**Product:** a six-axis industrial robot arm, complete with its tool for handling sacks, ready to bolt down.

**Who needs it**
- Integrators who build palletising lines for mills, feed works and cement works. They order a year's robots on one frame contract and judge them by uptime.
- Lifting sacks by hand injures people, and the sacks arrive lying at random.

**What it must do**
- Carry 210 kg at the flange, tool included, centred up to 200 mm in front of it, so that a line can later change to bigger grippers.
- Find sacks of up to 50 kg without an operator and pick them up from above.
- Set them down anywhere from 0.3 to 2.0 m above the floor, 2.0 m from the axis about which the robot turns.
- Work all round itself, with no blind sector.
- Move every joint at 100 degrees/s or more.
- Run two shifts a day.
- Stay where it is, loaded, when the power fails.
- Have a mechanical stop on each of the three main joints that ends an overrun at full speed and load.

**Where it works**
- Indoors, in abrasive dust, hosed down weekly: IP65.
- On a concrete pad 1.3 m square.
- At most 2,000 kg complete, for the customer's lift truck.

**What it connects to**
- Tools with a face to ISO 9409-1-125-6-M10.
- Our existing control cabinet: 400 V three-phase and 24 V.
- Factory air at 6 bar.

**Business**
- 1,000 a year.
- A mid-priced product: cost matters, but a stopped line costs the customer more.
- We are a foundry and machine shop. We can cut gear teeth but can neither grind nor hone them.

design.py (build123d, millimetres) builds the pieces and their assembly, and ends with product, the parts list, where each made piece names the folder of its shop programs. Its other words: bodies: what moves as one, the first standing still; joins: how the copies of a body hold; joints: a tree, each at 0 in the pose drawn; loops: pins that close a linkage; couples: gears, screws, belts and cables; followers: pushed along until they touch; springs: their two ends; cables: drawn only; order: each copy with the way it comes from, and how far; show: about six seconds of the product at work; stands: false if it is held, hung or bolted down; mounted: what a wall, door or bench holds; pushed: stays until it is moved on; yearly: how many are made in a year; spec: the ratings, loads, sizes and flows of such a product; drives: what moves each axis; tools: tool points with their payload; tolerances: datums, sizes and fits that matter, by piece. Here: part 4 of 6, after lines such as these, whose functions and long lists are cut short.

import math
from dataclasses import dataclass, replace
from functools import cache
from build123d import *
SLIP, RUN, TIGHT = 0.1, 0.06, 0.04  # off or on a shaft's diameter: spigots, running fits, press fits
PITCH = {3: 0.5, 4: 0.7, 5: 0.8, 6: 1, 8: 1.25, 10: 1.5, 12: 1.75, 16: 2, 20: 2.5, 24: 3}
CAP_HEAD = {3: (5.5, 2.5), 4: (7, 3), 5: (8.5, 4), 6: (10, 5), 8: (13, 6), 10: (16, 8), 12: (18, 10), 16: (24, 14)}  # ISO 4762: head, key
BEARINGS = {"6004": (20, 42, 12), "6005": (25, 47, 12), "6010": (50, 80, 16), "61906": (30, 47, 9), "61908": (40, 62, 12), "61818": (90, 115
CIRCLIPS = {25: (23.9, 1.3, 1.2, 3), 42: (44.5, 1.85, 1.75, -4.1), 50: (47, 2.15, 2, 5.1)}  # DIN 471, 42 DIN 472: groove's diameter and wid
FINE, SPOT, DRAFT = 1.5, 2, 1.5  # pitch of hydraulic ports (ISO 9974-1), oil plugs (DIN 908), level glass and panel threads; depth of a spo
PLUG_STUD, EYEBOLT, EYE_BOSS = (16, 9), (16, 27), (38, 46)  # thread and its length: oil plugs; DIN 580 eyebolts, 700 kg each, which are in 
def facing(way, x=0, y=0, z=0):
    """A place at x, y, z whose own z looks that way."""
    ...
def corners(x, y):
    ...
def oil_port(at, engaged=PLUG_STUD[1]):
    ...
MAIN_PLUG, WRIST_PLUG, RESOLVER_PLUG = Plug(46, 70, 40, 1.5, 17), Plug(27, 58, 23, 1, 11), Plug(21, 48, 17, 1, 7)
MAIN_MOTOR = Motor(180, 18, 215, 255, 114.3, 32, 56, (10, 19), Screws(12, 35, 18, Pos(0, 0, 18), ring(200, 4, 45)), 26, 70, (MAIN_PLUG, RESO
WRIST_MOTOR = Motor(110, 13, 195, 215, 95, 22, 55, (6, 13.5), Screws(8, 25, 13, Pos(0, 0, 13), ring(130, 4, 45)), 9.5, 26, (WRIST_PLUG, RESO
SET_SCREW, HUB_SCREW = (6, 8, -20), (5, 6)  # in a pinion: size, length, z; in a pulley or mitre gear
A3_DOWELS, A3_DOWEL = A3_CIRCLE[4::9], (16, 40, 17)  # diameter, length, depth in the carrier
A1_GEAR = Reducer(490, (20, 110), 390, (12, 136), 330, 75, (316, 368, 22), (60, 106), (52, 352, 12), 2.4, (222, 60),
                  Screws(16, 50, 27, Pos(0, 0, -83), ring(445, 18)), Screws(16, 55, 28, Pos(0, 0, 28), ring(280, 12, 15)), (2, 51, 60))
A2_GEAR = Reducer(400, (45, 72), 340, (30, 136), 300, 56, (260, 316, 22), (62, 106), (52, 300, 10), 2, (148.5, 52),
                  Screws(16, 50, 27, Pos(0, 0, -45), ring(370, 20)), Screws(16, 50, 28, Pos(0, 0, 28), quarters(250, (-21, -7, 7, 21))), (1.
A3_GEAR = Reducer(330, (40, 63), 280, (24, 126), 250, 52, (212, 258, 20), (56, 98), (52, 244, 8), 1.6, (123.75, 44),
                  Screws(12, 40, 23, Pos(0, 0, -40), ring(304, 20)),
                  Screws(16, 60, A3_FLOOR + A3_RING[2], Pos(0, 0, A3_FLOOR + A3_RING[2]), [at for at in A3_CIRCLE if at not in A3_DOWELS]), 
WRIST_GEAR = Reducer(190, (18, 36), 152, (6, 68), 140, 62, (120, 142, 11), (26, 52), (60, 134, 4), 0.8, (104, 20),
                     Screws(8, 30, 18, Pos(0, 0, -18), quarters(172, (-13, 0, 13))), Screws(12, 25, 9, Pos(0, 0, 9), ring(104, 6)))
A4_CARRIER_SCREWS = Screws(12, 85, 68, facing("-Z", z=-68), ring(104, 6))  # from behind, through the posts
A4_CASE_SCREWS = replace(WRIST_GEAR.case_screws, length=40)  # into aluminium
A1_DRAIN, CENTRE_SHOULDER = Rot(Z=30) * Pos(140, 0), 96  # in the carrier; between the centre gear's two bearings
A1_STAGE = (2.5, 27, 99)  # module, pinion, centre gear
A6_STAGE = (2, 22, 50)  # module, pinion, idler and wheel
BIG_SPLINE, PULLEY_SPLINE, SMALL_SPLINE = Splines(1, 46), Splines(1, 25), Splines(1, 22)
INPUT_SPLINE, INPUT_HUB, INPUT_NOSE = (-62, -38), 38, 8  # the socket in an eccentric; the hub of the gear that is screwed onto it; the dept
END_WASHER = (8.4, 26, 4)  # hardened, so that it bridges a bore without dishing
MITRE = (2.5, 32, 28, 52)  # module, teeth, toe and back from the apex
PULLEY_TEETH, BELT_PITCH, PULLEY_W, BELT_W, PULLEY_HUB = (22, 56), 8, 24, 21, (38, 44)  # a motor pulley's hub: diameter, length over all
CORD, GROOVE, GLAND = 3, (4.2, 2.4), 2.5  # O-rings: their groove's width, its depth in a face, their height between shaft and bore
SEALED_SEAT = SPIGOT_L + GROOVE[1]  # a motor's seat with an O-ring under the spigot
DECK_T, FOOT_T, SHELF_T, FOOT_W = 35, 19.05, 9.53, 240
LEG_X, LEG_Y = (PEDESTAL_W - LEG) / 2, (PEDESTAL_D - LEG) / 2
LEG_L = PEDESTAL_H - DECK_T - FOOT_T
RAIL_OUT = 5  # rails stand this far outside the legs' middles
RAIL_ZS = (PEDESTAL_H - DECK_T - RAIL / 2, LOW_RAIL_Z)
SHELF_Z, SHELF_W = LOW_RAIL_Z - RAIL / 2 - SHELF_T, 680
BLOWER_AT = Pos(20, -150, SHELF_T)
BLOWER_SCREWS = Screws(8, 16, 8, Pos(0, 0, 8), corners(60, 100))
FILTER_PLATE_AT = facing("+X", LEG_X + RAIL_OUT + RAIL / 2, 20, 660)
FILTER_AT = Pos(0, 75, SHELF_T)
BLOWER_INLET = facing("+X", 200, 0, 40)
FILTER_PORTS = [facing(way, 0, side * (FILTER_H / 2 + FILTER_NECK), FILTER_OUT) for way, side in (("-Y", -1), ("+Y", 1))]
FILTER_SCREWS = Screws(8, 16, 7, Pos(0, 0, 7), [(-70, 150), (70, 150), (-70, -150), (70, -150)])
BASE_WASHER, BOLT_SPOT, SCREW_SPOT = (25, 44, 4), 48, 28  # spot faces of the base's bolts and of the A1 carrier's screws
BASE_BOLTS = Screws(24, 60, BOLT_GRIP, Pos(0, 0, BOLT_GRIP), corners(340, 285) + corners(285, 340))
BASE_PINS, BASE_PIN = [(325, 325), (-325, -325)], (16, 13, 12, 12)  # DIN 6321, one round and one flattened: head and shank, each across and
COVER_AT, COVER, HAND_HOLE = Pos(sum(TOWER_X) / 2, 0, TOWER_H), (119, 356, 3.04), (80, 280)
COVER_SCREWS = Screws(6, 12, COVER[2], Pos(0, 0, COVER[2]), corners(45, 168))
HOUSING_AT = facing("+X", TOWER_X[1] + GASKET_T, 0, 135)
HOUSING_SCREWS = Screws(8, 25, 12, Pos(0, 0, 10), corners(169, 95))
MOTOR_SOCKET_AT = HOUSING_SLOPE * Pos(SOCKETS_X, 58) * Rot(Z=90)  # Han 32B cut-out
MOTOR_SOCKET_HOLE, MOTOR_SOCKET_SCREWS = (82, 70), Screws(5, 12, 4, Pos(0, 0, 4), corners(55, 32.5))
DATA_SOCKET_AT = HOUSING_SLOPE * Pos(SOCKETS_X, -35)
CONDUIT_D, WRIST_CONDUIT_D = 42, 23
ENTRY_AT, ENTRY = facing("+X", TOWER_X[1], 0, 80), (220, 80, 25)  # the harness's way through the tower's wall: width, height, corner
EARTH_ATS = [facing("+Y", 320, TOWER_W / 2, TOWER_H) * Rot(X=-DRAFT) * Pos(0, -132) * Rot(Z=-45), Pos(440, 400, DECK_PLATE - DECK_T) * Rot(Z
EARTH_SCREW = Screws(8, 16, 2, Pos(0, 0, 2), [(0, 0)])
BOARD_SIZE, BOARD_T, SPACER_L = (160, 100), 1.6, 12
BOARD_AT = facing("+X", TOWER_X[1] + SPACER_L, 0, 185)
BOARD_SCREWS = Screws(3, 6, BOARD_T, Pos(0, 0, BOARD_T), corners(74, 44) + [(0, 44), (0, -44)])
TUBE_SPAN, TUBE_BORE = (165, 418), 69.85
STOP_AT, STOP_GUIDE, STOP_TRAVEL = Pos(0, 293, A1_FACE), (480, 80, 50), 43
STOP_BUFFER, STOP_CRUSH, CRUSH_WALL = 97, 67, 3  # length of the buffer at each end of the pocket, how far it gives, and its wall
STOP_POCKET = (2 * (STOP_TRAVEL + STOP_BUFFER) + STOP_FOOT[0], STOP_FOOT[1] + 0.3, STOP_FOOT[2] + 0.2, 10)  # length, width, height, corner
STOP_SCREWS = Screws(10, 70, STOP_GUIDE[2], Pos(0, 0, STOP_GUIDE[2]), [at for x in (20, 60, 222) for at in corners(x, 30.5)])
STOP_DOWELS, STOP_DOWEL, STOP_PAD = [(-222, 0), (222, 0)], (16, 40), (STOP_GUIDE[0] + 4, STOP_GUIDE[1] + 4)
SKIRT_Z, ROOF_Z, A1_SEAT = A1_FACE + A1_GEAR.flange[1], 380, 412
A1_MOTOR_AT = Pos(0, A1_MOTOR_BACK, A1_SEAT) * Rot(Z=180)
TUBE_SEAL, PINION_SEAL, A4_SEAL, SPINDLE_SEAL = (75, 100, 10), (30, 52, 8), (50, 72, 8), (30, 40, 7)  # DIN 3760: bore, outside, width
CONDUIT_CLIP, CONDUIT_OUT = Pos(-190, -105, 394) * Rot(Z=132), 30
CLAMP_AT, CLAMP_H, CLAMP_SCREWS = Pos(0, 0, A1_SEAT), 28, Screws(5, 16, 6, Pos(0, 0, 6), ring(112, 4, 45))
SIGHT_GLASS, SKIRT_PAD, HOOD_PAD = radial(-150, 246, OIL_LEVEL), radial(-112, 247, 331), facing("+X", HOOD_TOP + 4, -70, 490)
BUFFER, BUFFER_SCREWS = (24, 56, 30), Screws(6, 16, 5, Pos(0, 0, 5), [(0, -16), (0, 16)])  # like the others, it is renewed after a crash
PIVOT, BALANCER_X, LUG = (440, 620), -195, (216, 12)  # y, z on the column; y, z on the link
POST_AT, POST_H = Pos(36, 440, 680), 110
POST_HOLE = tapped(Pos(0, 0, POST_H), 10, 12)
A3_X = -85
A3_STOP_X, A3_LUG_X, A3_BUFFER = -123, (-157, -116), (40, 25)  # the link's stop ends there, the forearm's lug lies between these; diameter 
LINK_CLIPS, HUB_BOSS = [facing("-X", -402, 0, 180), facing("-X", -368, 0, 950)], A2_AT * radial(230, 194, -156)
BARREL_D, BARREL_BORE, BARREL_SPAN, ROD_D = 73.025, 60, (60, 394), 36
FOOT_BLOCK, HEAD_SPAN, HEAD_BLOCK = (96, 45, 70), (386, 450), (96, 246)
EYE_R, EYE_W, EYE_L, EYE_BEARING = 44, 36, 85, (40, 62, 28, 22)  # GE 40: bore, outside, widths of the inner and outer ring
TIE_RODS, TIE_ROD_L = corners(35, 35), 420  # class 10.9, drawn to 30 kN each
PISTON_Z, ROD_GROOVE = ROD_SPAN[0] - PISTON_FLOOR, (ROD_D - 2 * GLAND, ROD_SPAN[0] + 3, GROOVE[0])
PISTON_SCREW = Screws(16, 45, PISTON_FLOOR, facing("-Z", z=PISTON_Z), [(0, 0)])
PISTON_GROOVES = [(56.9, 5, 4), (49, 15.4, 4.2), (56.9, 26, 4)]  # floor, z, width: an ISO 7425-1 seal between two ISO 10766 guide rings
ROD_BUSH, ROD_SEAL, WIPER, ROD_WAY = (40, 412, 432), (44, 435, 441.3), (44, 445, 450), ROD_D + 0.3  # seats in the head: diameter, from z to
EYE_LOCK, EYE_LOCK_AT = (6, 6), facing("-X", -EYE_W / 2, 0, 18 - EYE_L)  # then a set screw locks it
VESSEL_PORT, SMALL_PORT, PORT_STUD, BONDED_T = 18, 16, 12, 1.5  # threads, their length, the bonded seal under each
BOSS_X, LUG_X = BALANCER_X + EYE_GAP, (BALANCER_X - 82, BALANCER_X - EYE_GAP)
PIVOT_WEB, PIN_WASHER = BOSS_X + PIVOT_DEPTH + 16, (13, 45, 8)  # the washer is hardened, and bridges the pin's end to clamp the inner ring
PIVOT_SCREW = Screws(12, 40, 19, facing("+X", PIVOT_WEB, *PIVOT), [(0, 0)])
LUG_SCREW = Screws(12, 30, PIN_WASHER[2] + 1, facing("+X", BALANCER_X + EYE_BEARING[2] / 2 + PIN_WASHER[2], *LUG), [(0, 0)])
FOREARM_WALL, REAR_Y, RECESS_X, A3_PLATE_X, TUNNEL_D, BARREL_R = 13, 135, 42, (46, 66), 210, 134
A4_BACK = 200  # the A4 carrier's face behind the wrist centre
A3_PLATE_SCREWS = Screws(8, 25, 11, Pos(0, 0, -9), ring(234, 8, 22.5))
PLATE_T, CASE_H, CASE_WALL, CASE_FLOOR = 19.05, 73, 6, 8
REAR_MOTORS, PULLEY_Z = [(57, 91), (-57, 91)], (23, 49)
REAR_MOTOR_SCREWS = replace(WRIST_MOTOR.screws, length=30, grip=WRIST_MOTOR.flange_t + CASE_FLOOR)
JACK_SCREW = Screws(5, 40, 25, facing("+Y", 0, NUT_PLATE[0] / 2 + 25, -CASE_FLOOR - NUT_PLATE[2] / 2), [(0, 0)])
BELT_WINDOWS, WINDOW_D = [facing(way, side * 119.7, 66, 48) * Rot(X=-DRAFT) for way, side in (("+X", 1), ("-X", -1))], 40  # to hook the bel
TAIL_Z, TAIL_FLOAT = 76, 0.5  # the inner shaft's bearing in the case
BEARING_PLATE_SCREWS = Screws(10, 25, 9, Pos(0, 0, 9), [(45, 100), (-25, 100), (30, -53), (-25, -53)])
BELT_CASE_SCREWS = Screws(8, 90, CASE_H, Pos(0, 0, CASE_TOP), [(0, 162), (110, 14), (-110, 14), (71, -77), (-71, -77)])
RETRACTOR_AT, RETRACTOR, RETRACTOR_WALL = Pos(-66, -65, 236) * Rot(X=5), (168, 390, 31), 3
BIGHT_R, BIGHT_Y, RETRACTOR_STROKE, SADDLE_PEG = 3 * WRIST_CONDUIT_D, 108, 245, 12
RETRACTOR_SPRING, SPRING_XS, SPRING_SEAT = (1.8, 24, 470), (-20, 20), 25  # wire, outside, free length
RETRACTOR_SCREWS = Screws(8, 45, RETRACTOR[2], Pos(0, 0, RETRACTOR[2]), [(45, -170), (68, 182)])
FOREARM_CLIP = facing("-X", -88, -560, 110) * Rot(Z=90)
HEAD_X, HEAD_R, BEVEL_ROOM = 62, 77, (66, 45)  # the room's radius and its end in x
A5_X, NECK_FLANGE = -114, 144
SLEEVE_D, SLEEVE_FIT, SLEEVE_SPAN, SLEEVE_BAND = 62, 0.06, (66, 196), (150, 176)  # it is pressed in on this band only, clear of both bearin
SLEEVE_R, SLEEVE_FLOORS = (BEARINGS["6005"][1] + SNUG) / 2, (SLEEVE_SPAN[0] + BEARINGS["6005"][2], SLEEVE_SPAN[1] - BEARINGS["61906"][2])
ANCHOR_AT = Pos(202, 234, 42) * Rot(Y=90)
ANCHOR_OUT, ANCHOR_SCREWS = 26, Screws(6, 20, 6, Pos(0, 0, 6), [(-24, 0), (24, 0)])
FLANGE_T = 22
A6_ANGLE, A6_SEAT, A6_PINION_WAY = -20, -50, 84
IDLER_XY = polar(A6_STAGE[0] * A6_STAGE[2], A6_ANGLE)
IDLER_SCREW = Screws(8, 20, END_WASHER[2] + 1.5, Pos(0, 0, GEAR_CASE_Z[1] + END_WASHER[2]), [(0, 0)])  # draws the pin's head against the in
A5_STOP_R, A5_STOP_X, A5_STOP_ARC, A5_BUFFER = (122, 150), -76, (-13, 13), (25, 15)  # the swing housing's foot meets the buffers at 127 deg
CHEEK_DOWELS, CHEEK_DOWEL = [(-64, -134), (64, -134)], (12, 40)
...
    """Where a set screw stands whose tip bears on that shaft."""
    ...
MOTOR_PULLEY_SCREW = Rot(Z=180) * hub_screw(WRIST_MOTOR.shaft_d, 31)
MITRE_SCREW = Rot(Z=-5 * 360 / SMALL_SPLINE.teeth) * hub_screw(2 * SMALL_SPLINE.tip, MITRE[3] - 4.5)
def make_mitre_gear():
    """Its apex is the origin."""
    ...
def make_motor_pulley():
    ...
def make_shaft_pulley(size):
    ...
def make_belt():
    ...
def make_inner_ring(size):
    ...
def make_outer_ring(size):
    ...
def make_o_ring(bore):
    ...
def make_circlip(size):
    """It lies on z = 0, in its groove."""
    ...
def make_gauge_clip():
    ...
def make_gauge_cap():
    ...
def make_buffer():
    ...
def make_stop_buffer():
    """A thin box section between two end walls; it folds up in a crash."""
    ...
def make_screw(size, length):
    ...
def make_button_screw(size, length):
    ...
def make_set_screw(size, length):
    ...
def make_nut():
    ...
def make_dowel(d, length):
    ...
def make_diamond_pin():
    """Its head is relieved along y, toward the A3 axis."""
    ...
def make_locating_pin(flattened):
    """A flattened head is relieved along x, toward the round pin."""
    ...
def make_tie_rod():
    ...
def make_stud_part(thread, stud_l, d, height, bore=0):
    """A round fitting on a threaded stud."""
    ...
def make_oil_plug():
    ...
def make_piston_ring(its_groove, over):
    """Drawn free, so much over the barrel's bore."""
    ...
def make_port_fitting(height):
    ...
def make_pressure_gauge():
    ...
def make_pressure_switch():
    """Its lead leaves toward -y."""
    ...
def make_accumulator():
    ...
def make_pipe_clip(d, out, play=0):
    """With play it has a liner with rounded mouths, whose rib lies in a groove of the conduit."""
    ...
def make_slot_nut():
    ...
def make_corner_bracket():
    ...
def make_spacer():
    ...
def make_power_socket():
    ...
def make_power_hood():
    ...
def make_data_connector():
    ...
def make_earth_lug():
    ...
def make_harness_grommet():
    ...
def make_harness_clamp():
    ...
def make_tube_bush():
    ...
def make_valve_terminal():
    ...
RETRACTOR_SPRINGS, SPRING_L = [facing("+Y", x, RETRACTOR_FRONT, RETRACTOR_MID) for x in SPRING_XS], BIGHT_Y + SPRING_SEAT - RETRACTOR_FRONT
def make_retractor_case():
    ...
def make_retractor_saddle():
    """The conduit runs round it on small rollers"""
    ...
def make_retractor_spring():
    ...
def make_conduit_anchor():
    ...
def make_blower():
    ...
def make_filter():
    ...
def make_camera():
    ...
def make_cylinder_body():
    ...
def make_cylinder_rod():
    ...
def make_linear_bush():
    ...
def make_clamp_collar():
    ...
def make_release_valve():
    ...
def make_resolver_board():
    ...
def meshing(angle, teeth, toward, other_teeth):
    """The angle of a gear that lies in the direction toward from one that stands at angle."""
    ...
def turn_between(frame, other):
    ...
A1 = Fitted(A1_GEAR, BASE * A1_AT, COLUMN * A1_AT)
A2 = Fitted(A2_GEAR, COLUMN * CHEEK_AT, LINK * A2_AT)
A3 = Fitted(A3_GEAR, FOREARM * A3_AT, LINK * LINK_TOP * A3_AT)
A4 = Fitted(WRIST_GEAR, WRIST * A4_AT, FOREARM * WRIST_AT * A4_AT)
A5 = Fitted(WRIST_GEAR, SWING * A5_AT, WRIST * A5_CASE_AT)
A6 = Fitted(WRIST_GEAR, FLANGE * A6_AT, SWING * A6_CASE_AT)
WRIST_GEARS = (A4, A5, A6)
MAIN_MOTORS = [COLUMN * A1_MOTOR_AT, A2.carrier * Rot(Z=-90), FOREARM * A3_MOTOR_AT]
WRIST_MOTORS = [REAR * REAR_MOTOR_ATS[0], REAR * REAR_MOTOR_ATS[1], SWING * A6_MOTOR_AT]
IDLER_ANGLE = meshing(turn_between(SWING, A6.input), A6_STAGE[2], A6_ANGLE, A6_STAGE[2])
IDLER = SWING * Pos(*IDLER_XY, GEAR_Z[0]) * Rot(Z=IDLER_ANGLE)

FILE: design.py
MAIN_ROTORS = [COLUMN * Pos(A1_MOTOR_AT.position) * Rot(Z=meshing(turn_between(COLUMN, A1.input), A1_STAGE[2], 90, A1_STAGE[1])), A2.input, A3.input * Pos(0, 0, A3_PLATE_X[1] - A3_X)]
WRIST_ROTORS = [*WRIST_MOTORS[:2], WRIST_MOTORS[2] * Rot(Z=meshing(IDLER_ANGLE, A6_STAGE[2], A6_ANGLE, A6_STAGE[1]))]
SET_SCREWS = {axis: rotor * gear.set_screw.at for axis, rotor, gear in zip(("A1", "A2", "A3", "A6"), MAIN_ROTORS + WRIST_ROTORS[2:], (A1_PINION, A2_PINION, A3_PINION, A6_PINION))}
MITRES = [WRIST * facing("+Y") * Rot(Z=180 / MITRE[1] - turn_between(A5.case, A5.input)), A5.input * Pos(0, 0, A5_X)]
A4_FRONT, A5_FRONT = A4.input * facing("-Z", z=A4_BACK), MITRES[0]
A4_REAR, A5_REAR = (front * Pos(0, 0, REAR_OUT) for front in (A4_FRONT, A5_FRONT))
BALL_BEARINGS = {"61818": [COLUMN * Pos(0, 0, ROOF_Z)], "6010": [REAR], "6005": [WRIST * facing("+Y", y=SLEEVE_SPAN[0])], "61906": [WRIST * facing("+Y", y=SLEEVE_FLOORS[1])],
                 "61908": [WRIST * facing("+X", HEAD_X - BEARINGS["61908"][2])], "6004": [IDLER, REAR * Pos(0, 0, TAIL_Z)]}
CENTRE_BEARING = A1.carrier * Pos(0, 0, -A1_GEAR.case[1])
FRAMES = {"frame": BASE, "column": COLUMN, "link": LINK, "forearm": FOREARM, "wrist": WRIST, "swing": SWING, "tool": TOOL, "head": BEAM, "balancer": BALANCER}
SHELF, HOUSING, CUP_FRAME = Pos(0, 0, SHELF_Z), BASE * HOUSING_AT, BEAM * CUP_AT
GAUGES = [{**FRAMES, "cheek": A5.carrier}[name] * at for name, at in CARTRIDGES.items()]
PORTS = [BALANCER * at * Pos(0, 0, BONDED_T) for at in VESSEL_ATS + PORT_ATS]

# name: the pattern, the frames it stands in, its body. Cap screws are class 12.9, tightened like 8.8 where their thread is in aluminium, and all screws are set with threadlocker.
SCREWS = {
    "Blower screw": (BLOWER_SCREWS, [SHELF * BLOWER_AT], "frame"), "Filter screw": (FILTER_SCREWS, [FILTER_PLATE_AT * FILTER_AT], "frame"),
    "Base bolt": (BASE_BOLTS, [BASE], "frame"), "Housing screw": (HOUSING_SCREWS, [HOUSING], "frame"),
    "Socket screw": (MOTOR_SOCKET_SCREWS, [HOUSING * MOTOR_SOCKET_AT], "frame"), "Board screw": (BOARD_SCREWS, [BASE * BOARD_AT], "frame"),
    "Stop guide screw": (STOP_SCREWS, [BASE * STOP_AT], "frame"), "Retractor screw": (RETRACTOR_SCREWS, [FOREARM * RETRACTOR_AT], "forearm"),
    "Anchor screw": (ANCHOR_SCREWS, [WRIST * ANCHOR_AT], "wrist"),
    "A1 carrier screw": (A1_GEAR.carrier_screws, [A1.carrier], "frame"), "A1 case screw": (A1_GEAR.case_screws, [A1.case], "column"),
    "A2 carrier screw": (A2_GEAR.carrier_screws, [A2.carrier], "column"), "A2 case screw": (A2_GEAR.case_screws, [A2.case], "link"),
    "A3 carrier screw": (A3_GEAR.carrier_screws, [A3.carrier], "forearm"), "A3 case screw": (A3_GEAR.case_screws, [A3.case], "link"),
    "A4 carrier screw": (A4_CARRIER_SCREWS, [A4.carrier], "wrist"), "A4 case screw": (A4_CASE_SCREWS, [A4.case], "forearm"),
    "A5 carrier screw": (WRIST_GEAR.carrier_screws, [A5.carrier], "swing"), "A5 case screw": (WRIST_GEAR.case_screws, [A5.case], "wrist"),
    "A6 carrier screw": (WRIST_GEAR.carrier_screws, [A6.carrier], "tool"), "A6 case screw": (WRIST_GEAR.case_screws, [A6.case], "swing"),
    "A1 motor screw": (MAIN_MOTOR.screws, MAIN_MOTORS[:1], "column"), "A2 motor screw": (MAIN_MOTOR.screws, MAIN_MOTORS[1:2], "column"),
    "A3 motor screw": (MAIN_MOTOR.screws, MAIN_MOTORS[2:], "forearm"), "A4 motor screw": (REAR_MOTOR_SCREWS, WRIST_MOTORS[:1], "forearm"),
    "A5 motor screw": (REAR_MOTOR_SCREWS, WRIST_MOTORS[1:2], "forearm"), "A6 motor screw": (WRIST_MOTOR.screws, WRIST_MOTORS[2:], "swing"),
    "Motor plate screw": (A3_PLATE_SCREWS, MAIN_MOTORS[2:], "forearm"), "Bearing plate screw": (BEARING_PLATE_SCREWS, [REAR], "forearm"),
    "Belt case screw": (BELT_CASE_SCREWS, [REAR], "forearm"), "Cheek screw": (CHEEK_SCREWS, [A5.carrier], "swing"),
    "Trunnion screw": (TRUNNION_SCREWS, [SWING * TRUNNION_AT], "swing"), "Piston screw": (PISTON_SCREW, [BALANCER_ROD], "balancer rod"),
    "Pivot screw": (PIVOT_SCREW, [COLUMN], "column"), "Lug screw": (LUG_SCREW, [LINK], "link"), "Earth screw": (EARTH_SCREW, [BASE * at for at in EARTH_ATS], "frame"),
    "Cover screw": (COVER_SCREWS, [BASE * COVER_AT], "frame"), "Harness clamp screw": (CLAMP_SCREWS, [COLUMN * CLAMP_AT], "column"),
    "Buffer screw": (BUFFER_SCREWS, [LINK * at for at in BUFFERS], "link"), "Jack screw": (JACK_SCREW, WRIST_MOTORS[:2], "forearm"),
    "A5 gear screw": (GEAR_SCREWS[0], [A5.input], "A5 input"), "A6 gear screw": (GEAR_SCREWS[1], [A6.input], "A6 input"),
    "Idler screw": (IDLER_SCREW, [SWING * Pos(IDLER_XY)], "swing"), "Flag screw": (FLAG_SCREWS, [A6.carrier * FLAG_AT], "tool"),
    "Tool screw": (TOOL_SCREWS, [TOOL], "tool"), "Side plate screw": (SIDE_TOP_SCREWS, [TOOL * side * SIDE_AT for side in BOTH_SIDES], "tool"),
    "Profile screw": (SIDE_SLOT_SCREWS, [TOOL * side * SIDE_AT for side in BOTH_SIDES], "tool"), "Band screw": (BAND_SCREWS, [TOOL * side * BAND_AT for side in BOTH_SIDES], "tool"),
    "Camera screw": (CAMERA_SCREWS, [TOOL * SIDE_AT * CAMERA_AT], "tool"), "Terminal screw": (CAMERA_SCREWS, [TOOL * TERMINAL_AT], "tool"),
    "Bracket screw": (replace(BRACKET_SCREWS[0], seat=Location()), [TOOL * at * leg.seat for at in BRACKETS for leg in BRACKET_SCREWS], "tool"),
    "Guide plate screw": (GUIDE_PLATE_SCREWS, [GUIDE], "tool"), "Slot screw": (SLOT_SCREW, [GUIDE], "tool"),
    "Cylinder screw": (CYLINDER_SCREWS, [GUIDE], "tool"), "Bush screw": (BUSH_SCREWS, [GUIDE * at for at in GUIDE_ATS], "tool"),
    "Rod screw": (ROD_SCREWS, [HEAD], "head"), "Hanger screw": (HANGER_SCREWS, [HEAD], "head"),
    "Beam screw": (replace(BEAM_SCREWS[0], seat=Location()), [BEAM * side.seat for side in BEAM_SCREWS], "head"),
    "Cup screw": (CUP_SCREWS, [CUP_FRAME], "head"), "Valve screw": (VALVE_SCREWS, [BEAM * VALVE_AT], "head"),
}


def screw_places(name, down=0):
    pattern, frames, _ = SCREWS[name]
    return [at for frame in frames for at in pattern.places(frame, down)]


def at_each(places, piece):
    return [place * piece for place in places]


def screws(name):
    return at_each(screw_places(name), make_screw(SCREWS[name][0].size, SCREWS[name][0].length))


def on_links(places):
    return [FRAMES[body] * at for body, ats in places.items() for at in ats]


SLOT_NUTS = [at for name in ("Profile screw", "Bracket screw", "Guide plate screw", "Slot screw", "Beam screw", "Cup screw", "Valve screw") for at in screw_places(name, SCREWS[name][0].grip)]
LONG_PROFILES = [GUIDE * side * facing("-Y", TOOL_X - CELL / 2, 0, CELL) for side in BOTH_SIDES]
CROSS_PROFILES = [GUIDE * side * facing("+X", 0, CROSS_Y, CELL) for side in BOTH_SIDES]
HEAD_BEAM = BEAM * facing("+X", -BEAM_L / 2) * Rot(Z=90)
HOSE_CLIPS = {"column": [POST_AT * POST_HOLE.at * Rot(Z=90)], "link": LINK_CLIPS, "forearm": [FOREARM_CLIP]}
EYES = [frame * facing("+X") for frame in (BALANCER, BALANCER_ROD)]

HOSE_CUFFS = [SHELF * BLOWER_AT * BLOWER_INLET, *[FILTER_PLATE_AT * FILTER_AT * at for at in FILTER_PORTS], CUP_FRAME * PORT_AT]
MOTOR_PULLEYS = [REAR * Pos(*REAR_MOTORS[0], PULLEY_Z[0]), REAR * facing("-Z", *REAR_MOTORS[1], PULLEY_Z[1] + PULLEY_W)]
SHAFT_PULLEYS = [shaft * Pos(0, 0, z) for shaft, z in zip((A4_REAR, A5_REAR), PULLEY_Z)]
HUB_SCREWS = [*[at * MOTOR_PULLEY_SCREW for at in MOTOR_PULLEYS], *[at * hub_screw(2 * size.tip) for at, size in zip(SHAFT_PULLEYS, (BIG_SPLINE, PULLEY_SPLINE))], MITRES[0] * MITRE_SCREW]
END_WASHERS = [at for name in ("A5 gear screw", "A6 gear screw", "Idler screw") for at in screw_places(name, END_WASHER[2])]
O_RINGS = {name: round(d - 2 * GLAND) for name, d in (("A1", A1_GEAR.body_d), ("A2", A2_GEAR.body_d), ("A3", A3_GEAR.body_d), ("Wrist", WRIST_GEAR.body_d),
                                                        ("A4 shaft", A4_NOSE[0]), ("Rod", ROD_D))}
O_RINGS |= {name: round(d - 2 * CORD) for name, d in (("Barrel", BARREL_BORE + 2 * GROOVE[0]), ("Main motor", MAIN_MOTOR.spigot_d), ("Wrist motor", WRIST_MOTOR.spigot_d))}

if __name__ == "__main__":
    assembly = Compound(children=[
        *at_each([Pos(x, y) for x, y in corners(LEG_X, LEG_Y)], make_foot_plate()),  # Foot plate
        *at_each([Pos(x, y, FOOT_T + LEG_L / 2) for x, y in corners(LEG_X, LEG_Y)], make_leg()),  # Leg
        *at_each([facing("+X", 0, side * (LEG_Y + RAIL_OUT), z) for z in RAIL_ZS for side in (1, -1)], make_long_rail()),  # Long rail
        *at_each([facing("+Y", side * (LEG_X + RAIL_OUT), 0, z) for z in RAIL_ZS for side in (1, -1)], make_short_rail()),  # Short rail
        BASE * make_deck(),  # Deck-1
        SHELF * make_shelf(),  # Shelf-1
        FILTER_PLATE_AT * make_filter_plate(),  # Filter plate-1
        SHELF * BLOWER_AT * make_blower(),  # Blower-1
        FILTER_PLATE_AT * FILTER_AT * make_filter(),  # Filter-1
        BASE * make_base(),  # Base-1
        BASE * Pos(BASE_PINS[0]) * make_locating_pin(False),  # Round base pin-1
        BASE * Pos(BASE_PINS[1]) * Rot(Z=45) * make_locating_pin(True),  # Flattened base pin-1
        *at_each([BASE * at for at in EARTH_ATS], make_earth_lug()),  # Earth lug
        *at_each(HOSE_CUFFS, make_ring(PORT[0], HOSE_D + 6, -26, 0)),  # Hose cuff
        BASE * ENTRY_AT * make_harness_grommet(),  # Harness grommet-1
        *at_each(screw_places("Base bolt", BASE_WASHER[2]), make_ring(*BASE_WASHER[:2], 0, BASE_WASHER[2])),  # Base washer
        BASE * COVER_AT * make_tower_cover(),  # Tower cover-1
        HOUSING * make_housing_gasket(),  # Housing gasket-1
        HOUSING * make_connector_housing(),  # Connector housing-1
        HOUSING * MOTOR_SOCKET_AT * make_power_socket(),  # Power socket-1
        HOUSING * MOTOR_SOCKET_AT * make_power_hood(),  # Power hood-1
        HOUSING * DATA_SOCKET_AT * make_data_connector(),  # Data connector-1
        *at_each(screw_places("Board screw", BOARD_T + SPACER_L), make_spacer()),  # Board spacer
        BASE * BOARD_AT * make_resolver_board(),  # Resolver board-1
        BASE * STOP_AT * make_stop_guide(),  # Stop guide-1
        BASE * STOP_AT * Pos(0, 0, SLIP) * make_trailing_stop(),  # Trailing stop-1
        *at_each([BASE * STOP_AT * Pos(side * (STOP_POCKET[0] - STOP_BUFFER) / 2, 0) for side in (1, -1)], make_stop_buffer()),  # A1 buffer
        *at_each([BASE * STOP_AT * Pos(x, y, -STOP_DOWEL[1] / 2) for x, y in STOP_DOWELS], make_dowel(*STOP_DOWEL)),  # Stop dowel
        BASE * make_cable_tube(),  # Cable tube-1
        BASE * Pos(0, 0, TUBE_SPAN[0]) * make_tube_bush(),  # Tube bush-1
        COLUMN * make_column(),  # Column-1
        COLUMN * Pos(0, 0, A1_SEAT - TUBE_SEAL[2]) * make_lip_seal(*TUBE_SEAL[:2], 0, TUBE_SEAL[2]),  # Tube seal-1
        COLUMN * POST_AT * make_hose_post(),  # Hose post-1
        COLUMN * CLAMP_AT * make_harness_clamp(),  # Harness clamp-1
        COLUMN * SIGHT_GLASS * make_stud_part(*PLUG_STUD, 20, 20),  # Sight glass-1
        LINK * make_link_arm(),  # Link arm-1
        FOREARM * make_forearm(),  # Forearm-1
        A3.carrier * make_a3_pressure_ring(),  # A3 pressure ring-1
        *at_each([A3.carrier * Pos(x, y, -A3_DOWEL[2]) for x, y in A3_DOWELS], make_diamond_pin()),  # A3 dowel
        MAIN_MOTORS[2] * make_a3_motor_plate(),  # A3 motor plate-1
        A3.carrier * make_lip_seal(*PINION_SEAL[:2], -PINION_SEAL[2], 0),  # Pinion seal-1
        REAR * make_bearing_plate(),  # Bearing plate-1
        REAR * make_belt_case(),  # Belt case-1
        *at_each(WRIST_MOTORS[:2], make_nut_plate()),  # Nut plate
        *at_each([REAR * at for at in BELT_WINDOWS], make_stud_part(WINDOW_D + 0.6, CASE_WALL, WINDOW_D + 6, 2)),  # Window plug
        A4.case * Pos(0, 0, A4_BACK - A4_SEAL_Y) * Rot(X=180) * make_lip_seal(*A4_SEAL[:2], 0, A4_SEAL[2]),  # A4 shaft seal-1
        A4.input * facing("-Z", z=-INPUT_NOSE) * make_lip_seal(*SPINDLE_SEAL[:2], 0, SPINDLE_SEAL[2]),  # Spindle seal-1
        FOREARM * RETRACTOR_AT * make_retractor_case(),  # Retractor case-1
        FOREARM * RETRACTOR_AT * make_retractor_saddle(),  # Retractor saddle-1
        *at_each([FOREARM * RETRACTOR_AT * at for at in RETRACTOR_SPRINGS], make_retractor_spring()),  # Retractor spring
        WRIST * ANCHOR_AT * make_conduit_anchor(),  # Conduit anchor-1
        WRIST * make_wrist_body(),  # Wrist body-1
        WRIST * facing("+Y") * make_bearing_sleeve(),  # Bearing sleeve-1
        SWING * make_swing_housing(),  # Swing housing-1
        A5.carrier * make_swing_cheek(),  # Swing cheek-1
        SWING * TRUNNION_AT * make_trunnion(),  # Trunnion-1
        *at_each([A5.carrier * Pos(x, y, -CHEEK_DOWEL[1] / 2) for x, y in CHEEK_DOWELS], make_dowel(*CHEEK_DOWEL)),  # Cheek dowel
        A6.carrier * make_tool_flange(),  # Tool flange-1
        A6.carrier * FLAG_AT * make_zeroing_flag(),  # Zeroing flag-1
        A1.case * make_reducer_case(A1_GEAR, NOTCHES["A1"]),  # A1 reducer case-1
        A1.carrier * make_reducer_carrier(A1_GEAR),  # A1 reducer carrier-1
        *at_each(A1.discs, make_reducer_disc(A1_GEAR)),  # A1 reducer disc
        *at_each(A1.cranks, make_reducer_crank(A1_GEAR)),  # A1 reducer crank
        *at_each(A1.bearings, make_main_bearing(A1_GEAR)),  # A1 main bearing
        A1.case * make_output_seal(A1_GEAR),  # A1 output seal-1
        A1.o_ring * make_o_ring(O_RINGS["A1"]),  # A1 O-ring-1
        A2.case * make_reducer_case(A2_GEAR),  # A2 reducer case-1
        A2.carrier * make_reducer_carrier(A2_GEAR),  # A2 reducer carrier-1
        *at_each(A2.discs, make_reducer_disc(A2_GEAR)),  # A2 reducer disc
        *at_each(A2.cranks, make_reducer_crank(A2_GEAR)),  # A2 reducer crank
        *at_each(A2.bearings, make_main_bearing(A2_GEAR)),  # A2 main bearing
        A2.case * make_output_seal(A2_GEAR),  # A2 output seal-1
        A2.o_ring * make_o_ring(O_RINGS["A2"]),  # A2 O-ring-1
        A3.case * make_reducer_case(A3_GEAR, NOTCHES["A3"]),  # A3 reducer case-1
        A3.carrier * make_reducer_carrier(A3_GEAR),  # A3 reducer carrier-1
        *at_each(A3.discs, make_reducer_disc(A3_GEAR)),  # A3 reducer disc
        *at_each(A3.cranks, make_reducer_crank(A3_GEAR)),  # A3 reducer crank
        *at_each(A3.bearings, make_main_bearing(A3_GEAR)),  # A3 main bearing
        A3.case * make_output_seal(A3_GEAR),  # A3 output seal-1
        A3.o_ring * make_o_ring(O_RINGS["A3"]),  # A3 O-ring-1
        A1.input * make_centre_gear(),  # A1 centre gear-1
        CENTRE_BEARING * make_inner_ring("61818"),  # Centre bearing inner ring-1
        CENTRE_BEARING * make_outer_ring("61818"),  # Centre bearing outer ring-1
        *at_each([fit.case for fit in WRIST_GEARS], make_reducer_case(WRIST_GEAR, NOTCHES["wrist"])),  # Wrist reducer case
        A4.carrier * make_reducer_carrier(WRIST_GEAR, True),  # A4 reducer carrier-1
        *at_each([A5.carrier, A6.carrier], make_reducer_carrier(WRIST_GEAR)),  # Wrist reducer carrier
        *at_each([at for fit in WRIST_GEARS for at in fit.discs], make_reducer_disc(WRIST_GEAR)),  # Wrist reducer disc
        A4.input * make_reducer_input(hollow=True),  # A4 reducer eccentric-1
        *at_each([A5.input, A6.input], make_reducer_input()),  # Wrist reducer eccentric
        *at_each([at for fit in WRIST_GEARS for at in fit.bearings], make_main_bearing(WRIST_GEAR)),  # Wrist main bearing
        *at_each([fit.case for fit in WRIST_GEARS], make_output_seal(WRIST_GEAR)),  # Wrist output seal
        *at_each([fit.o_ring for fit in WRIST_GEARS], make_o_ring(O_RINGS["Wrist"])),  # Wrist O-ring
        *at_each([at * Pos(0, 0, GROOVE[1] / 2 - SEALED_SEAT) for at in MAIN_MOTORS[:2]], make_o_ring(O_RINGS["Main motor"])),  # Main motor O-ring
        WRIST_MOTORS[2] * Pos(0, 0, GROOVE[1] / 2 - SEALED_SEAT) * make_o_ring(O_RINGS["Wrist motor"]),  # Wrist motor O-ring-1
        *at_each(MAIN_MOTORS, make_motor_housing(MAIN_MOTOR)),  # Main motor housing
        *at_each(MAIN_MOTORS, make_motor_stator(MAIN_MOTOR)),  # Main motor stator
        *at_each(MAIN_ROTORS, make_motor_rotor(MAIN_MOTOR)),  # Main motor rotor
        *at_each(MAIN_MOTORS, make_motor_brake(MAIN_MOTOR)),  # Main motor brake
        *at_each(MAIN_MOTORS, make_motor_resolver(MAIN_MOTOR)),  # Main motor resolver
        *at_each([at * Pos(0, 0, z) for at in MAIN_MOTORS for _, z, _ in motor_rooms(MAIN_MOTOR)[::3]], make_motor_bearing(MAIN_MOTOR)),  # Main motor bearing
        *at_each(WRIST_MOTORS, make_motor_housing(WRIST_MOTOR)),  # Wrist motor housing
        *at_each(WRIST_MOTORS, make_motor_stator(WRIST_MOTOR)),  # Wrist motor stator
        *at_each(WRIST_ROTORS, make_motor_rotor(WRIST_MOTOR)),  # Wrist motor rotor
        *at_each(WRIST_MOTORS, make_motor_brake(WRIST_MOTOR)),  # Wrist motor brake
        *at_each(WRIST_MOTORS, make_motor_resolver(WRIST_MOTOR)),  # Wrist motor resolver
        *at_each([at * Pos(0, 0, z) for at in WRIST_MOTORS for _, z, _ in motor_rooms(WRIST_MOTOR)[::3]], make_motor_bearing(WRIST_MOTOR)),  # Wrist motor bearing
        *at_each([at * plug_places(MAIN_MOTOR)[0] for at in MAIN_MOTORS], make_motor_plug(MAIN_PLUG)),  # Main motor plug
        *at_each([at * plug_places(WRIST_MOTOR)[0] for at in WRIST_MOTORS], make_motor_plug(WRIST_PLUG)),  # Wrist motor plug
        *at_each([at * plug_places(motor)[1] for motor, ats in ((MAIN_MOTOR, MAIN_MOTORS), (WRIST_MOTOR, WRIST_MOTORS)) for at in ats], make_motor_plug(RESOLVER_PLUG)),  # Resolver plug
        MAIN_ROTORS[0] * make_a1_pinion(),  # A1 pinion-1
        MAIN_ROTORS[1] * make_a2_pinion(),  # A2 pinion-1
        MAIN_ROTORS[2] * make_a3_pinion(),  # A3 pinion-1
        WRIST_ROTORS[2] * make_a6_pinion(),  # A6 pinion-1
        *at_each(SET_SCREWS.values(), make_set_screw(*SET_SCREW[:2])),  # Set screw
        *at_each(HUB_SCREWS, make_set_screw(*HUB_SCREW)),  # Hub screw
        IDLER * make_a6_idler(),  # A6 idler-1
        A6.input * make_a6_wheel(),  # A6 wheel-1
        *at_each([A5.input, A6.input], make_spline_stub()),  # Spline stub
        *at_each(END_WASHERS, make_ring(*END_WASHER[:2], 0, END_WASHER[2])),  # End washer
        A4_REAR * make_a4_shaft(),  # A4 shaft-1
        A5_FRONT * make_a5_shaft(),  # A5 shaft-1
        A4_FRONT * make_a4_shaft_end(),  # A4 shaft end-1
        A4_FRONT * Pos(0, 0, A4_NOSE_GROOVE[1] + GROOVE[0] / 2) * make_o_ring(O_RINGS["A4 shaft"]),  # A4 shaft O-ring-1
        A5_REAR * make_a5_shaft_end(),  # A5 shaft end-1
        A5_FRONT * make_mitre_spindle(),  # Mitre spindle-1
        *at_each([A4_REAR * Pos(0, 0, z) for z in (-CIRCLIPS[50][2], BEARINGS["6010"][2])], make_circlip(50)),  # A4 shaft circlip
        A5_FRONT * Pos(0, 0, SLEEVE_SPAN[0] - CIRCLIPS[25][2]) * make_circlip(25),  # Spindle circlip-1
        IDLER * Pos(0, 0, -CIRCLIPS[42][2]) * make_circlip(42),  # Idler circlip-1
        *at_each(MITRES, make_mitre_gear()),  # Mitre gear
        A5_FRONT * Pos(0, 0, MITRE[3]) * make_shaft_spacer(),  # Shaft spacer-1
        SHAFT_PULLEYS[0] * make_shaft_pulley(BIG_SPLINE),  # A4 pulley-1
        SHAFT_PULLEYS[1] * make_shaft_pulley(PULLEY_SPLINE),  # A5 pulley-1
        *at_each(MOTOR_PULLEYS, make_motor_pulley()),  # Motor pulley
        *at_each([REAR * Pos(0, 0, z) * Rot(Z=math.degrees(math.atan2(y, x))) for (x, y), z in zip(REAR_MOTORS, PULLEY_Z)], make_belt()),  # Belt
        *at_each(BALL_BEARINGS["61818"], make_inner_ring("61818")),  # Bearing 61818 inner ring
        *at_each(BALL_BEARINGS["61818"], make_outer_ring("61818")),  # Bearing 61818 outer ring
        *at_each(BALL_BEARINGS["6010"], make_inner_ring("6010")),  # Bearing 6010 inner ring
        *at_each(BALL_BEARINGS["6010"], make_outer_ring("6010")),  # Bearing 6010 outer ring
        *at_each(BALL_BEARINGS["61906"], make_inner_ring("61906")),  # Bearing 61906 inner ring
        *at_each(BALL_BEARINGS["61906"], make_outer_ring("61906")),  # Bearing 61906 outer ring
        *at_each(BALL_BEARINGS["6005"], make_inner_ring("6005")),  # Bearing 6005 inner ring
        *at_each(BALL_BEARINGS["6005"], make_outer_ring("6005")),  # Bearing 6005 outer ring
        *at_each(BALL_BEARINGS["61908"], make_inner_ring("61908")),  # Bearing 61908 inner ring
        *at_each(BALL_BEARINGS["61908"], make_outer_ring("61908")),  # Bearing 61908 outer ring
        *at_each(BALL_BEARINGS["6004"], make_inner_ring("6004")),  # Bearing 6004 inner ring
        *at_each(BALL_BEARINGS["6004"], make_outer_ring("6004")),  # Bearing 6004 outer ring
        SWING * Pos(IDLER_XY) * make_idler_pin(),  # Idler pin-1
        *at_each(GAUGES, make_zeroing_cartridge()),  # Zeroing cartridge
        *at_each(GAUGES, make_gauge_pin()),  # Gauge pin
        *at_each([at * Pos(0, 0, GAUGE_SPRING[2]) for at in GAUGES], make_gauge_spring()),  # Gauge spring
        *at_each([at * Pos(0, 0, GAUGE_SPAN[0] - GAUGE_CLIP[2]) for at in GAUGES], make_gauge_clip()),  # Gauge clip
        *at_each(GAUGES, make_gauge_cap()),  # Gauge cap
        *at_each(on_links(OIL_PLUGS), make_oil_plug()),  # Oil plug
        *at_each(on_links(HOSE_CLIPS), make_pipe_clip(HOSE_D, CLIP_OUT)),  # Hose clip
        *at_each(on_links(CONDUIT_CLIPS), make_pipe_clip(CONDUIT_D, CONDUIT_OUT, play=1)),  # Conduit clip
        SWING * WRIST_CLIP * make_pipe_clip(WRIST_CONDUIT_D, WRIST_CLIP_OUT, play=1),  # Wrist conduit clip-1
        *at_each([LINK * at for at in BUFFERS], make_buffer()),  # A2 buffer
        *at_each([LINK * at for at in A3_BUFFERS], make_stud_part(10, 12, *A3_BUFFER)),  # A3 buffer
        *at_each([WRIST * at for at in A5_BUFFERS], make_stud_part(8, 12, *A5_BUFFER)),  # A5 buffer
        BALANCER * make_balancer_foot(),  # Balancer foot-1
        BALANCER * make_balancer_barrel(),  # Balancer barrel-1
        BALANCER * make_balancer_head(),  # Balancer head-1
        BALANCER * Pos(0, 0, BARREL_SPAN[1] + GROOVE[1] / 2) * make_o_ring(O_RINGS["Barrel"]),  # Barrel O-ring-1
        BALANCER * make_ring(ROD_D, ROD_BUSH[0] + TIGHT, *ROD_BUSH[1:]),  # Rod bush-1
        BALANCER * make_lip_seal(ROD_D, ROD_SEAL[0], ROD_SEAL[1] + 0.5, ROD_SEAL[2]),  # Rod seal-1
        BALANCER * facing("-Z", z=WIPER[2]) * make_lip_seal(ROD_D, WIPER[0], 0, WIPER[2] - WIPER[1]),  # Rod wiper-1
        *at_each([BALANCER * Pos(x, y, FOOT_BLOCK[1] + TIE_ROD_L) for x, y in TIE_RODS], make_tie_rod()),  # Tie rod
        *at_each([BALANCER * Pos(x, y, HEAD_SPAN[1]) for x, y in TIE_RODS], make_nut()),  # Tie rod nut
        *at_each(PORTS[:2], make_accumulator()),  # Accumulator
        PORTS[2] * make_port_fitting(14),  # Filling valve-1
        PORTS[3] * make_port_fitting(9),  # Rupture disc-1
        PORTS[4] * make_pressure_gauge(),  # Pressure gauge-1
        PORTS[5] * make_pressure_switch(),  # Pressure switch-1
        *at_each(PORTS[:2], make_ring(VESSEL_PORT + 0.7, VESSEL_PORT + 8, -BONDED_T, 0)),  # Bonded seal M18
        *at_each(PORTS[2:], make_ring(SMALL_PORT + 0.7, SMALL_PORT + 8, -BONDED_T, 0)),  # Bonded seal M16
        BALANCER_ROD * make_piston_rod(),  # Piston rod-1
        BALANCER_ROD * Pos(0, 0, PISTON_Z) * make_piston(),  # Piston-1
        BALANCER_ROD * Pos(0, 0, PISTON_Z + PISTON_GROOVES[1][1]) * make_piston_ring(PISTON_GROOVES[1], 1.2),  # Piston seal-1
        *at_each([BALANCER_ROD * Pos(0, 0, PISTON_Z + z) for _, z, _ in PISTON_GROOVES[::2]], make_piston_ring(PISTON_GROOVES[0], -RUN)),  # Piston guide band
        BALANCER_ROD * Pos(0, 0, ROD_GROOVE[1] + GROOVE[0] / 2) * make_o_ring(O_RINGS["Rod"]),  # Rod O-ring-1
        BALANCER_ROD * make_rod_eye(),  # Rod eye-1
        BALANCER_ROD * EYE_LOCK_AT * make_set_screw(*EYE_LOCK),  # Eye set screw-1
        *at_each(EYES, make_ring(EYE_BEARING[0], 50, -EYE_BEARING[2] / 2, EYE_BEARING[2] / 2)),  # Eye inner ring
        *at_each(EYES, make_ring(50 + RUN, EYE_BEARING[1], -EYE_BEARING[3] / 2, EYE_BEARING[3] / 2)),  # Eye outer ring

        *at_each([COLUMN * facing("-X", BOSS_X, *PIVOT), LINK * facing("+X", LUG_X[1], *LUG)], make_eye_spacer()),  # Eye spacer
        *at_each([COLUMN * facing("-X", BALANCER_X - EYE_BEARING[2] / 2, *PIVOT), LINK * facing("-X", LUG_X[0], *LUG)], make_balancer_pin()),  # Balancer pin
        LINK * LUG_SCREW.seat * make_ring(*PIN_WASHER[:2], -PIN_WASHER[2], 0),  # Pin washer-1
        TOOL * make_top_plate(),  # Top plate-1
        A6.carrier * Pos(*FLANGE_DOWEL, FLANGE_T - 10) * make_dowel(10, 24),  # Tool dowel-1
        *at_each([TOOL * side * SIDE_AT for side in BOTH_SIDES], make_side_plate()),  # Side plate
        *at_each([TOOL * side * BAND_AT for side in BOTH_SIDES], make_tie_band()),  # Tie band
        TOOL * SIDE_AT * CAMERA_AT * make_camera(),  # Camera-1
        TOOL * TERMINAL_AT * make_valve_terminal(),  # Valve terminal-1
        *at_each(LONG_PROFILES, make_long_profile()),  # Long profile
        *at_each(CROSS_PROFILES, make_cross_profile()),  # Cross profile
        *at_each([TOOL * at for at in BRACKETS], make_corner_bracket()),  # Corner bracket
        *at_each(SLOT_NUTS, make_slot_nut()),  # Slot nut
        GUIDE * make_guide_plate(),  # Guide plate-1
        GUIDE * make_cylinder_body(),  # Air cylinder-1
        GUIDE * make_cylinder_rod(),  # Air cylinder rod-1
        *at_each([GUIDE * at for at in GUIDE_ATS], make_linear_bush()),  # Linear bush
        *at_each([HEAD * at for at in GUIDE_ATS], make_guide_rod()),  # Guide rod
        *at_each([HEAD * at for at in GUIDE_ATS], make_clamp_collar()),  # Clamp collar
        HEAD * make_head_plate(),  # Head plate-1
        *at_each([HEAD * at for at in HANGER_ATS], make_hanger()),  # Hanger
        HEAD_BEAM * make_head_beam(),  # Head beam-1
        BEAM * VALVE_AT * make_release_valve(),  # Release valve-1
        CUP_FRAME * make_suction_cup(),  # Suction cup-1
        CUP_FRAME * CUP_FITTING_AT * make_stud_part(8, 5, 14, 20, 4),  # Air fitting-1
        CUP_FRAME * Pos(0, 0, -CUP[2]) * make_suction_lip(),  # Suction lip-1
        *screws("Blower screw"),  # Blower screw
        *screws("Filter screw"),  # Filter screw
        *screws("Base bolt"),  # Base bolt
        *screws("Housing screw"),  # Housing screw
        *screws("Socket screw"),  # Socket screw
        *screws("Board screw"),  # Board screw
        *screws("Stop guide screw"),  # Stop guide screw
        *screws("Retractor screw"),  # Retractor screw
        *screws("Anchor screw"),  # Anchor screw
        *screws("A1 carrier screw"),  # A1 carrier screw
        *screws("A1 case screw"),  # A1 case screw
        *screws("A2 carrier screw"),  # A2 carrier screw
        *screws("A2 case screw"),  # A2 case screw
        *screws("A3 carrier screw"),  # A3 carrier screw
        *screws("A3 case screw"),  # A3 case screw
        *screws("A4 carrier screw"),  # A4 carrier screw
        *screws("A4 case screw"),  # A4 case screw
        *screws("A5 carrier screw"),  # A5 carrier screw
        *screws("A5 case screw"),  # A5 case screw
        *screws("A6 carrier screw"),  # A6 carrier screw
        *screws("A6 case screw"),  # A6 case screw
        *screws("A1 motor screw"),  # A1 motor screw
        *screws("A2 motor screw"),  # A2 motor screw
        *screws("A3 motor screw"),  # A3 motor screw
        *screws("A4 motor screw"),  # A4 motor screw
        *screws("A5 motor screw"),  # A5 motor screw
        *screws("A6 motor screw"),  # A6 motor screw
        *screws("Motor plate screw"),  # Motor plate screw
        *screws("Bearing plate screw"),  # Bearing plate screw
        *screws("Belt case screw"),  # Belt case screw
        *screws("Cheek screw"),  # Cheek screw
        *screws("Trunnion screw"),  # Trunnion screw
        *screws("Piston screw"),  # Piston screw
        *screws("Pivot screw"),  # Pivot screw
        *screws("Lug screw"),  # Lug screw
        *screws("Earth screw"),  # Earth screw
        *screws("Cover screw"),  # Cover screw
        *screws("Harness clamp screw"),  # Harness clamp screw
        *screws("Buffer screw"),  # Buffer screw
        *screws("Jack screw"),  # Jack screw
        *screws("A5 gear screw"),  # A5 gear screw
        *at_each(screw_places("A6 gear screw"), make_button_screw(*WHEEL_SCREW)),  # A6 gear screw
        *screws("Idler screw"),  # Idler screw
        *screws("Flag screw"),  # Flag screw
        *screws("Terminal screw"),  # Terminal screw
        *screws("Tool screw"),  # Tool screw
        *screws("Side plate screw"),  # Side plate screw
        *screws("Profile screw"),  # Profile screw
        *screws("Band screw"),  # Band screw
        *screws("Camera screw"),  # Camera screw
        *screws("Bracket screw"),  # Bracket screw
        *screws("Guide plate screw"),  # Guide plate screw
        *screws("Slot screw"),  # Slot screw
        *screws("Cylinder screw"),  # Cylinder screw
        *screws("Bush screw"),  # Bush screw
        *screws("Rod screw"),  # Rod screw
        *screws("Hanger screw"),  # Hanger screw
        *screws("Beam screw"),  # Beam screw
        *screws("Cup screw"),  # Cup screw
        *screws("Valve screw"),  # Valve screw
    ])


# ================================================================ the product
def copies(name, *numbers):
    return [f"{name}-{k}" for k in numbers]


def first(name, count):
    return copies(name, *range(1, count + 1))


def spot(frame, x=0, y=0, z=0):
    return [round(v, 3) for v in (frame * Pos(x, y, z)).position]


def way(frame, x=0, y=0, z=1):
    return [round(v, 6) for v in (frame * Pos(x, y, z)).position - frame.position]


def female(*patterns):
    return [{"male": False, "d": p.size, "pitch": PITCH[p.size], "from": spot(at), "to": spot(at, z=p.grip - p.length - 2 * PITCH[p.size])} for p in patterns for at in p.places(down=p.grip)]


def thread(male, d, z0, z1, pitch=0, at=Location()):
    return {"male": male, "d": d, "pitch": pitch or PITCH[d], "from": spot(at, z=z0), "to": spot(at, z=z1)}


def hub_thread(at):
    return [thread(False, HUB_SCREW[0], 0, -HUB_SCREW[1], at=at)]


def bought(name, finish, grams, material="steel C45", threads=()):
    return {"bought": name, "finish": finish, "grams": grams, "material": material, **({"threads": list(threads)} if threads else {})}


ORANGE, BLACK, BLUE_GREY, ALUMINIUM = "#f0480f paint", "#1d1d21 paint", "#4d6266 paint", "aluminium"
# The iron is GJS-500; A356 castings are heat-treated to T6 before they are milled, and 42CrMo4 comes quenched and tempered
IRON, CAST_ALUMINIUM, PLATE_ALUMINIUM, MILD, C45, GEAR_STEEL = "ductile iron", "aluminium A356", "aluminium 6061-T6", "mild steel S235", "steel C45", "case-hardening steel 16MnCr5"
MADE = [
    (MILD, BLUE_GREY, ["Foot plate", "Leg", "Long rail", "Short rail", "Deck", "Shelf", "Filter plate"]),
    (IRON, BLACK, ["Base", "Balancer foot"]), (IRON, ORANGE, ["Column", "Link arm", "Wrist body", "Swing housing", "Swing cheek"]),
    (CAST_ALUMINIUM, BLACK, ["Connector housing", "Belt case"]), (CAST_ALUMINIUM, ORANGE, ["Forearm"]), (CAST_ALUMINIUM, ALUMINIUM, ["Suction cup"]), (MILD, BLACK, ["Tower cover"]),
    (PLATE_ALUMINIUM, ORANGE, ["A3 motor plate"]), (PLATE_ALUMINIUM, BLACK, ["Bearing plate"]), (PLATE_ALUMINIUM, ALUMINIUM, ["Top plate", "Side plate", "Tie band", "Hanger"]),
    (PLATE_ALUMINIUM, "#4a4f56 paint", ["Guide plate", "Head plate"]), ("aluminium 6063-T6", ALUMINIUM, ["Long profile", "Cross profile", "Head beam"]),
    (GEAR_STEEL, "steel", ["A1 pinion", "A2 pinion", "A3 pinion", "A6 pinion", "A6 idler", "A6 wheel", "Mitre spindle"]),
    ("alloy steel 42CrMo4", "steel", ["A4 shaft", "A4 shaft end", "A5 shaft", "A5 shaft end", "Spline stub", "Balancer pin"]),
    ("alloy steel 42CrMo4", "blackened steel", ["Trailing stop", "Stop guide"]), (IRON, "steel", ["Piston"]),
    (C45, "steel", ["Cable tube", "Bearing sleeve", "Shaft spacer", "Eye spacer", "Idler pin"]), (C45, "chrome", ["Piston rod"]), ("hardened shaft steel", "steel", ["Guide rod"]),
    (C45, "blackened steel", ["Trunnion", "Tool flange", "Hose post", "Balancer barrel", "Balancer head", "Rod eye", "A3 pressure ring", "Nut plate", "Zeroing flag"]),
    ("stainless steel 303", "stainless steel", ["Zeroing cartridge"]), ("stainless steel 420", "stainless steel", ["Gauge pin"]), ("stainless steel 304", "stainless steel", ["Gauge spring"]),
    ("rubber NBR", "black rubber", ["Housing gasket"]), ("rubber NBR", "#2c4a48 plastic", ["Suction lip"]), ("FR4", "green", ["Resolver board"]),
]
PIECES = {name: {"folder": name.lower().replace(" ", "_"), "material": material, "finish": finish} for material, finish, names in MADE for name in names}
PIECES["Hose post"]["threads"] = [thread(True, 10, -3.5, -16)]
PIECES["Zeroing cartridge"]["threads"] = [thread(True, GAUGE_D, GAUGE_SPAN[1] - 7.5, GAUGE_SPAN[1], 1)]
PIECES["Piston rod"]["threads"] = [thread(True, 24, 7 - EYE_L, 30 - EYE_L)]
PIECES["Rod eye"]["threads"] = [thread(False, 24, -EYE_L, EYE_HOLE.tap_depth - EYE_L)]
PIECES["Balancer foot"]["threads"] = [thread(False, hole.tap, 0, FOOT_BLOCK[1] - FOOT_BLOCK[2], at=hole.at) for hole in FOOT_HOLES]
PIECES["Column"]["threads"] = [thread(False, 10, 0, -19, at=POST_AT)]
PIECES |= {name: {"bought": f"{'ISO4762' if p.size in CAP_HEAD else 'ISO4017'} M{p.size}x{p.length}", "finish": ORANGE if "case screw" in name else "blackened steel"} for name, (p, _, _) in SCREWS.items()}
PIECES["Cover screw"]["finish"] = "zinc steel"
PIECES["A6 gear screw"]["bought"] = "ISO7380 M{}x{}".format(*WHEEL_SCREW)
for size, motor, unit, grams in (("Main", MAIN_MOTOR, "AC servomotor 180 frame 400 V 21 A 6 kW 26 Nm, to 5000 rpm, with 24 V brake 50 Nm, resolver and shaft seal", (6000, 6000, 9000, 3200, 400, 200)),
                                 ("Wrist", WRIST_MOTOR, "AC servomotor 110 frame 400 V 8.3 A 2.5 kW 9.5 Nm, to 5000 rpm, with 24 V brake 12 Nm, resolver and shaft seal", (2000, 1900, 3400, 1200, 150, 75))):
    sockets = [thread(True, plug.thread, 0, -10, plug.pitch, at) for at, plug in zip(plug_places(motor), motor.plugs)]
    for part_name, finish, mass in zip(("housing", "rotor", "stator", "brake", "resolver", "bearing"), (BLACK, "steel", "copper", "blackened steel", "brass", "steel"), grams):
        PIECES[f"{size} motor {part_name}"] = bought(unit, finish, mass, threads=sockets if part_name == "housing" else ())
for size, gear, unit, grams in (("A1", A1_GEAR, "hollow two-stage cycloidal reducer 490, 5000 Nm", (56000, 57000, 11500, 2700, 3800, 200)),
                                ("A2", A2_GEAR, "two-stage cycloidal reducer 400, 235:1, 7000 Nm", (20000, 36000, 8000, 2300, 3400, 170)),
                                ("A3", A3_GEAR, "two-stage cycloidal reducer 330, 235:1, 4900 Nm", (13000, 22000, 5000, 1500, 2100, 110)),
                                ("Wrist", WRIST_GEAR, "cycloidal reducer 190, greased, 59:1, 1100 Nm", (2800, 3000, 700, 1300, 320, 30))):
    parts = ("reducer case", "reducer carrier", "reducer disc", "reducer crank" if gear.spur else "reducer eccentric", "main bearing", "output seal")
    for part_name, finish, mass in zip(parts, (ORANGE, ORANGE if size in ("A2", "A3") else "blackened steel", "steel", "steel", "steel", "black rubber"), grams):
        PIECES[f"{size} {part_name}"] = bought(unit, finish, mass, "rubber FKM" if "seal" in part_name else "bearing steel 100Cr6")
    PIECES[f"{size} reducer carrier"]["threads"] = female(*carrier_patterns(gear))
PIECES["A1 centre gear"] = bought(PIECES["A1 reducer case"]["bought"], "steel", 7500)
PIECES["A4 reducer carrier"] = bought(PIECES["Wrist reducer case"]["bought"], "blackened steel", 2800)
PIECES["A4 reducer eccentric"] = bought(PIECES["Wrist reducer case"]["bought"], "steel", 800)
PIECES["Wrist reducer eccentric"]["threads"] = female(GEAR_SCREWS[1])
PIECES["A1 reducer carrier"]["threads"].append(thread(False, PLUG_STUD[0], 0, -oil_port(A1_DRAIN).tap_depth, FINE, A1_DRAIN))
PIECES |= {f"Centre bearing {side} ring": bought(PIECES["A1 reducer case"]["bought"], "steel", 140) for side in ("inner", "outer")}
for name, plug, rating, grams in (("Main motor plug", MAIN_PLUG, "630 V 70 A", 380), ("Wrist motor plug", WRIST_PLUG, "630 V 30 A", 110), ("Resolver plug", RESOLVER_PLUG, "60 V 3 A", 50)):
    PIECES[name] = bought(f"keyed M{plug.thread} plug {rating}", "nickel", grams, "brass C360", [thread(False, plug.thread, 0, -10, plug.pitch)])
for name, standard, size, grams in (("A4 shaft", 471, 50, 10), ("Spindle", 471, 25, 2), ("Idler", 472, 42, 5)):
    PIECES[f"{name} circlip"] = bought(f"circlip DIN {standard} {size} x {CIRCLIPS[size][2]}", "blackened steel", grams, "spring steel") | {"flexible": True}
for size, grams in (("6004", 70), ("6005", 80), ("6010", 260), ("61906", 50), ("61908", 120), ("61818", 280)):
    PIECES |= {f"Bearing {size} {side} ring": bought(f"BEARING {size}" if size == "6004" else f"deep-groove ball bearing {size}-2RS, clearance C3", "steel", grams / 2) for side in ("inner", "outer")}
FREE_BORES = {"A1": 380, "A2": 330, "A3": 270, "Wrist": 144, "A4 shaft": 36}  # these are drawn stretched, by 1.3 to 2.8 %, as they cling to their grooves
PIECES |= {f"{name} O-ring": {"bought": f"ORING {FREE_BORES.get(name, bore)}x{CORD}"} for name, bore in O_RINGS.items()}
PIECES |= {name: bought("FKM lip seal {} x {} x {}".format(*size), "black rubber", 30, "rubber FKM")
           for name, size in (("Tube seal", TUBE_SEAL), ("Pinion seal", PINION_SEAL), ("A4 shaft seal", A4_SEAL), ("Spindle seal", SPINDLE_SEAL))}
PIECES |= {f"Bonded seal M{size}": bought(f"bonded sealing washer M{size}, 400 bar", "zinc steel", 3) for size in (VESSEL_PORT, SMALL_PORT)}
PIECES |= {f"Eye {side} ring": bought("spherical plain bearing GE 40 UK-2RS, PTFE-lined, sealed and maintenance-free", "steel", 160, "bearing steel 100Cr6") for side in ("inner", "outer")}
HAN, AIR_CYLINDER = "Han 32B modular connector 690 V 70 A, socket and hood", "pneumatic cylinder ISO 15552 50 x 200 with long tapped rod and throttle fittings"
RETRACTOR_UNIT = f"retractor for conduit {WRIST_CONDUIT_D} with trumpet, {2 * RETRACTOR_STROKE} mm at 35 to 95 N, two springs " + "{} x {} x {} free".format(*RETRACTOR_SPRING)
PORT_THREAD, PLUG_THREAD, BUFFER_FINISH = [thread(True, SMALL_PORT, 0, -PORT_STUD, FINE)], [thread(True, PLUG_STUD[0], 0, -PLUG_STUD[1], FINE)], "#d8cfa8 plastic"
PIECES |= {
    "Round base pin": bought("locating pin DIN 6321 B 16", "steel", 30), "Flattened base pin": bought(f"diamond locating pin, form of DIN 6321 C 16, head {BASE_PIN[0] - RUN:g}", "steel", 24),
    "Earth lug": bought("earth ring lug 16 mm2 for M8", "nickel", 9, "copper"), "Hose cuff": bought("hose cuff 50 with band clamp", "#cfc8b4 plastic", 60, "TPU"),
    "Harness grommet": bought("split cable entry grommet with strain relief", "black rubber", 260, "rubber NBR"), "Tube bush": bought("edge bush for a 70 bore", "black rubber", 25, "TPU"),
    "Harness clamp": bought("split flanged cable clamp for twelve leads", "black plastic", 190, "PA6"), "Window plug": bought("blind grommet 40", "black rubber", 12, "rubber NBR"),
    "Conduit clip": bought(f"lined swivel clip for corrugated conduit {CONDUIT_D}, on an M10 stud", BLACK, 60, threads=[thread(True, 10, 0, -12)]),
    "Wrist conduit clip": bought(f"lined swivel clip for corrugated conduit {WRIST_CONDUIT_D}, on an M10 stud", BLACK, 50, threads=[thread(True, 10, 0, -12)]),
    "Gauge clip": {"bought": f"DIN6799 {GAUGE_CLIP[0]}"}, "End washer": bought("hardened heavy washer 8.4 x 26 x 4", "zinc steel", 15, "alloy steel 42CrMo4"),
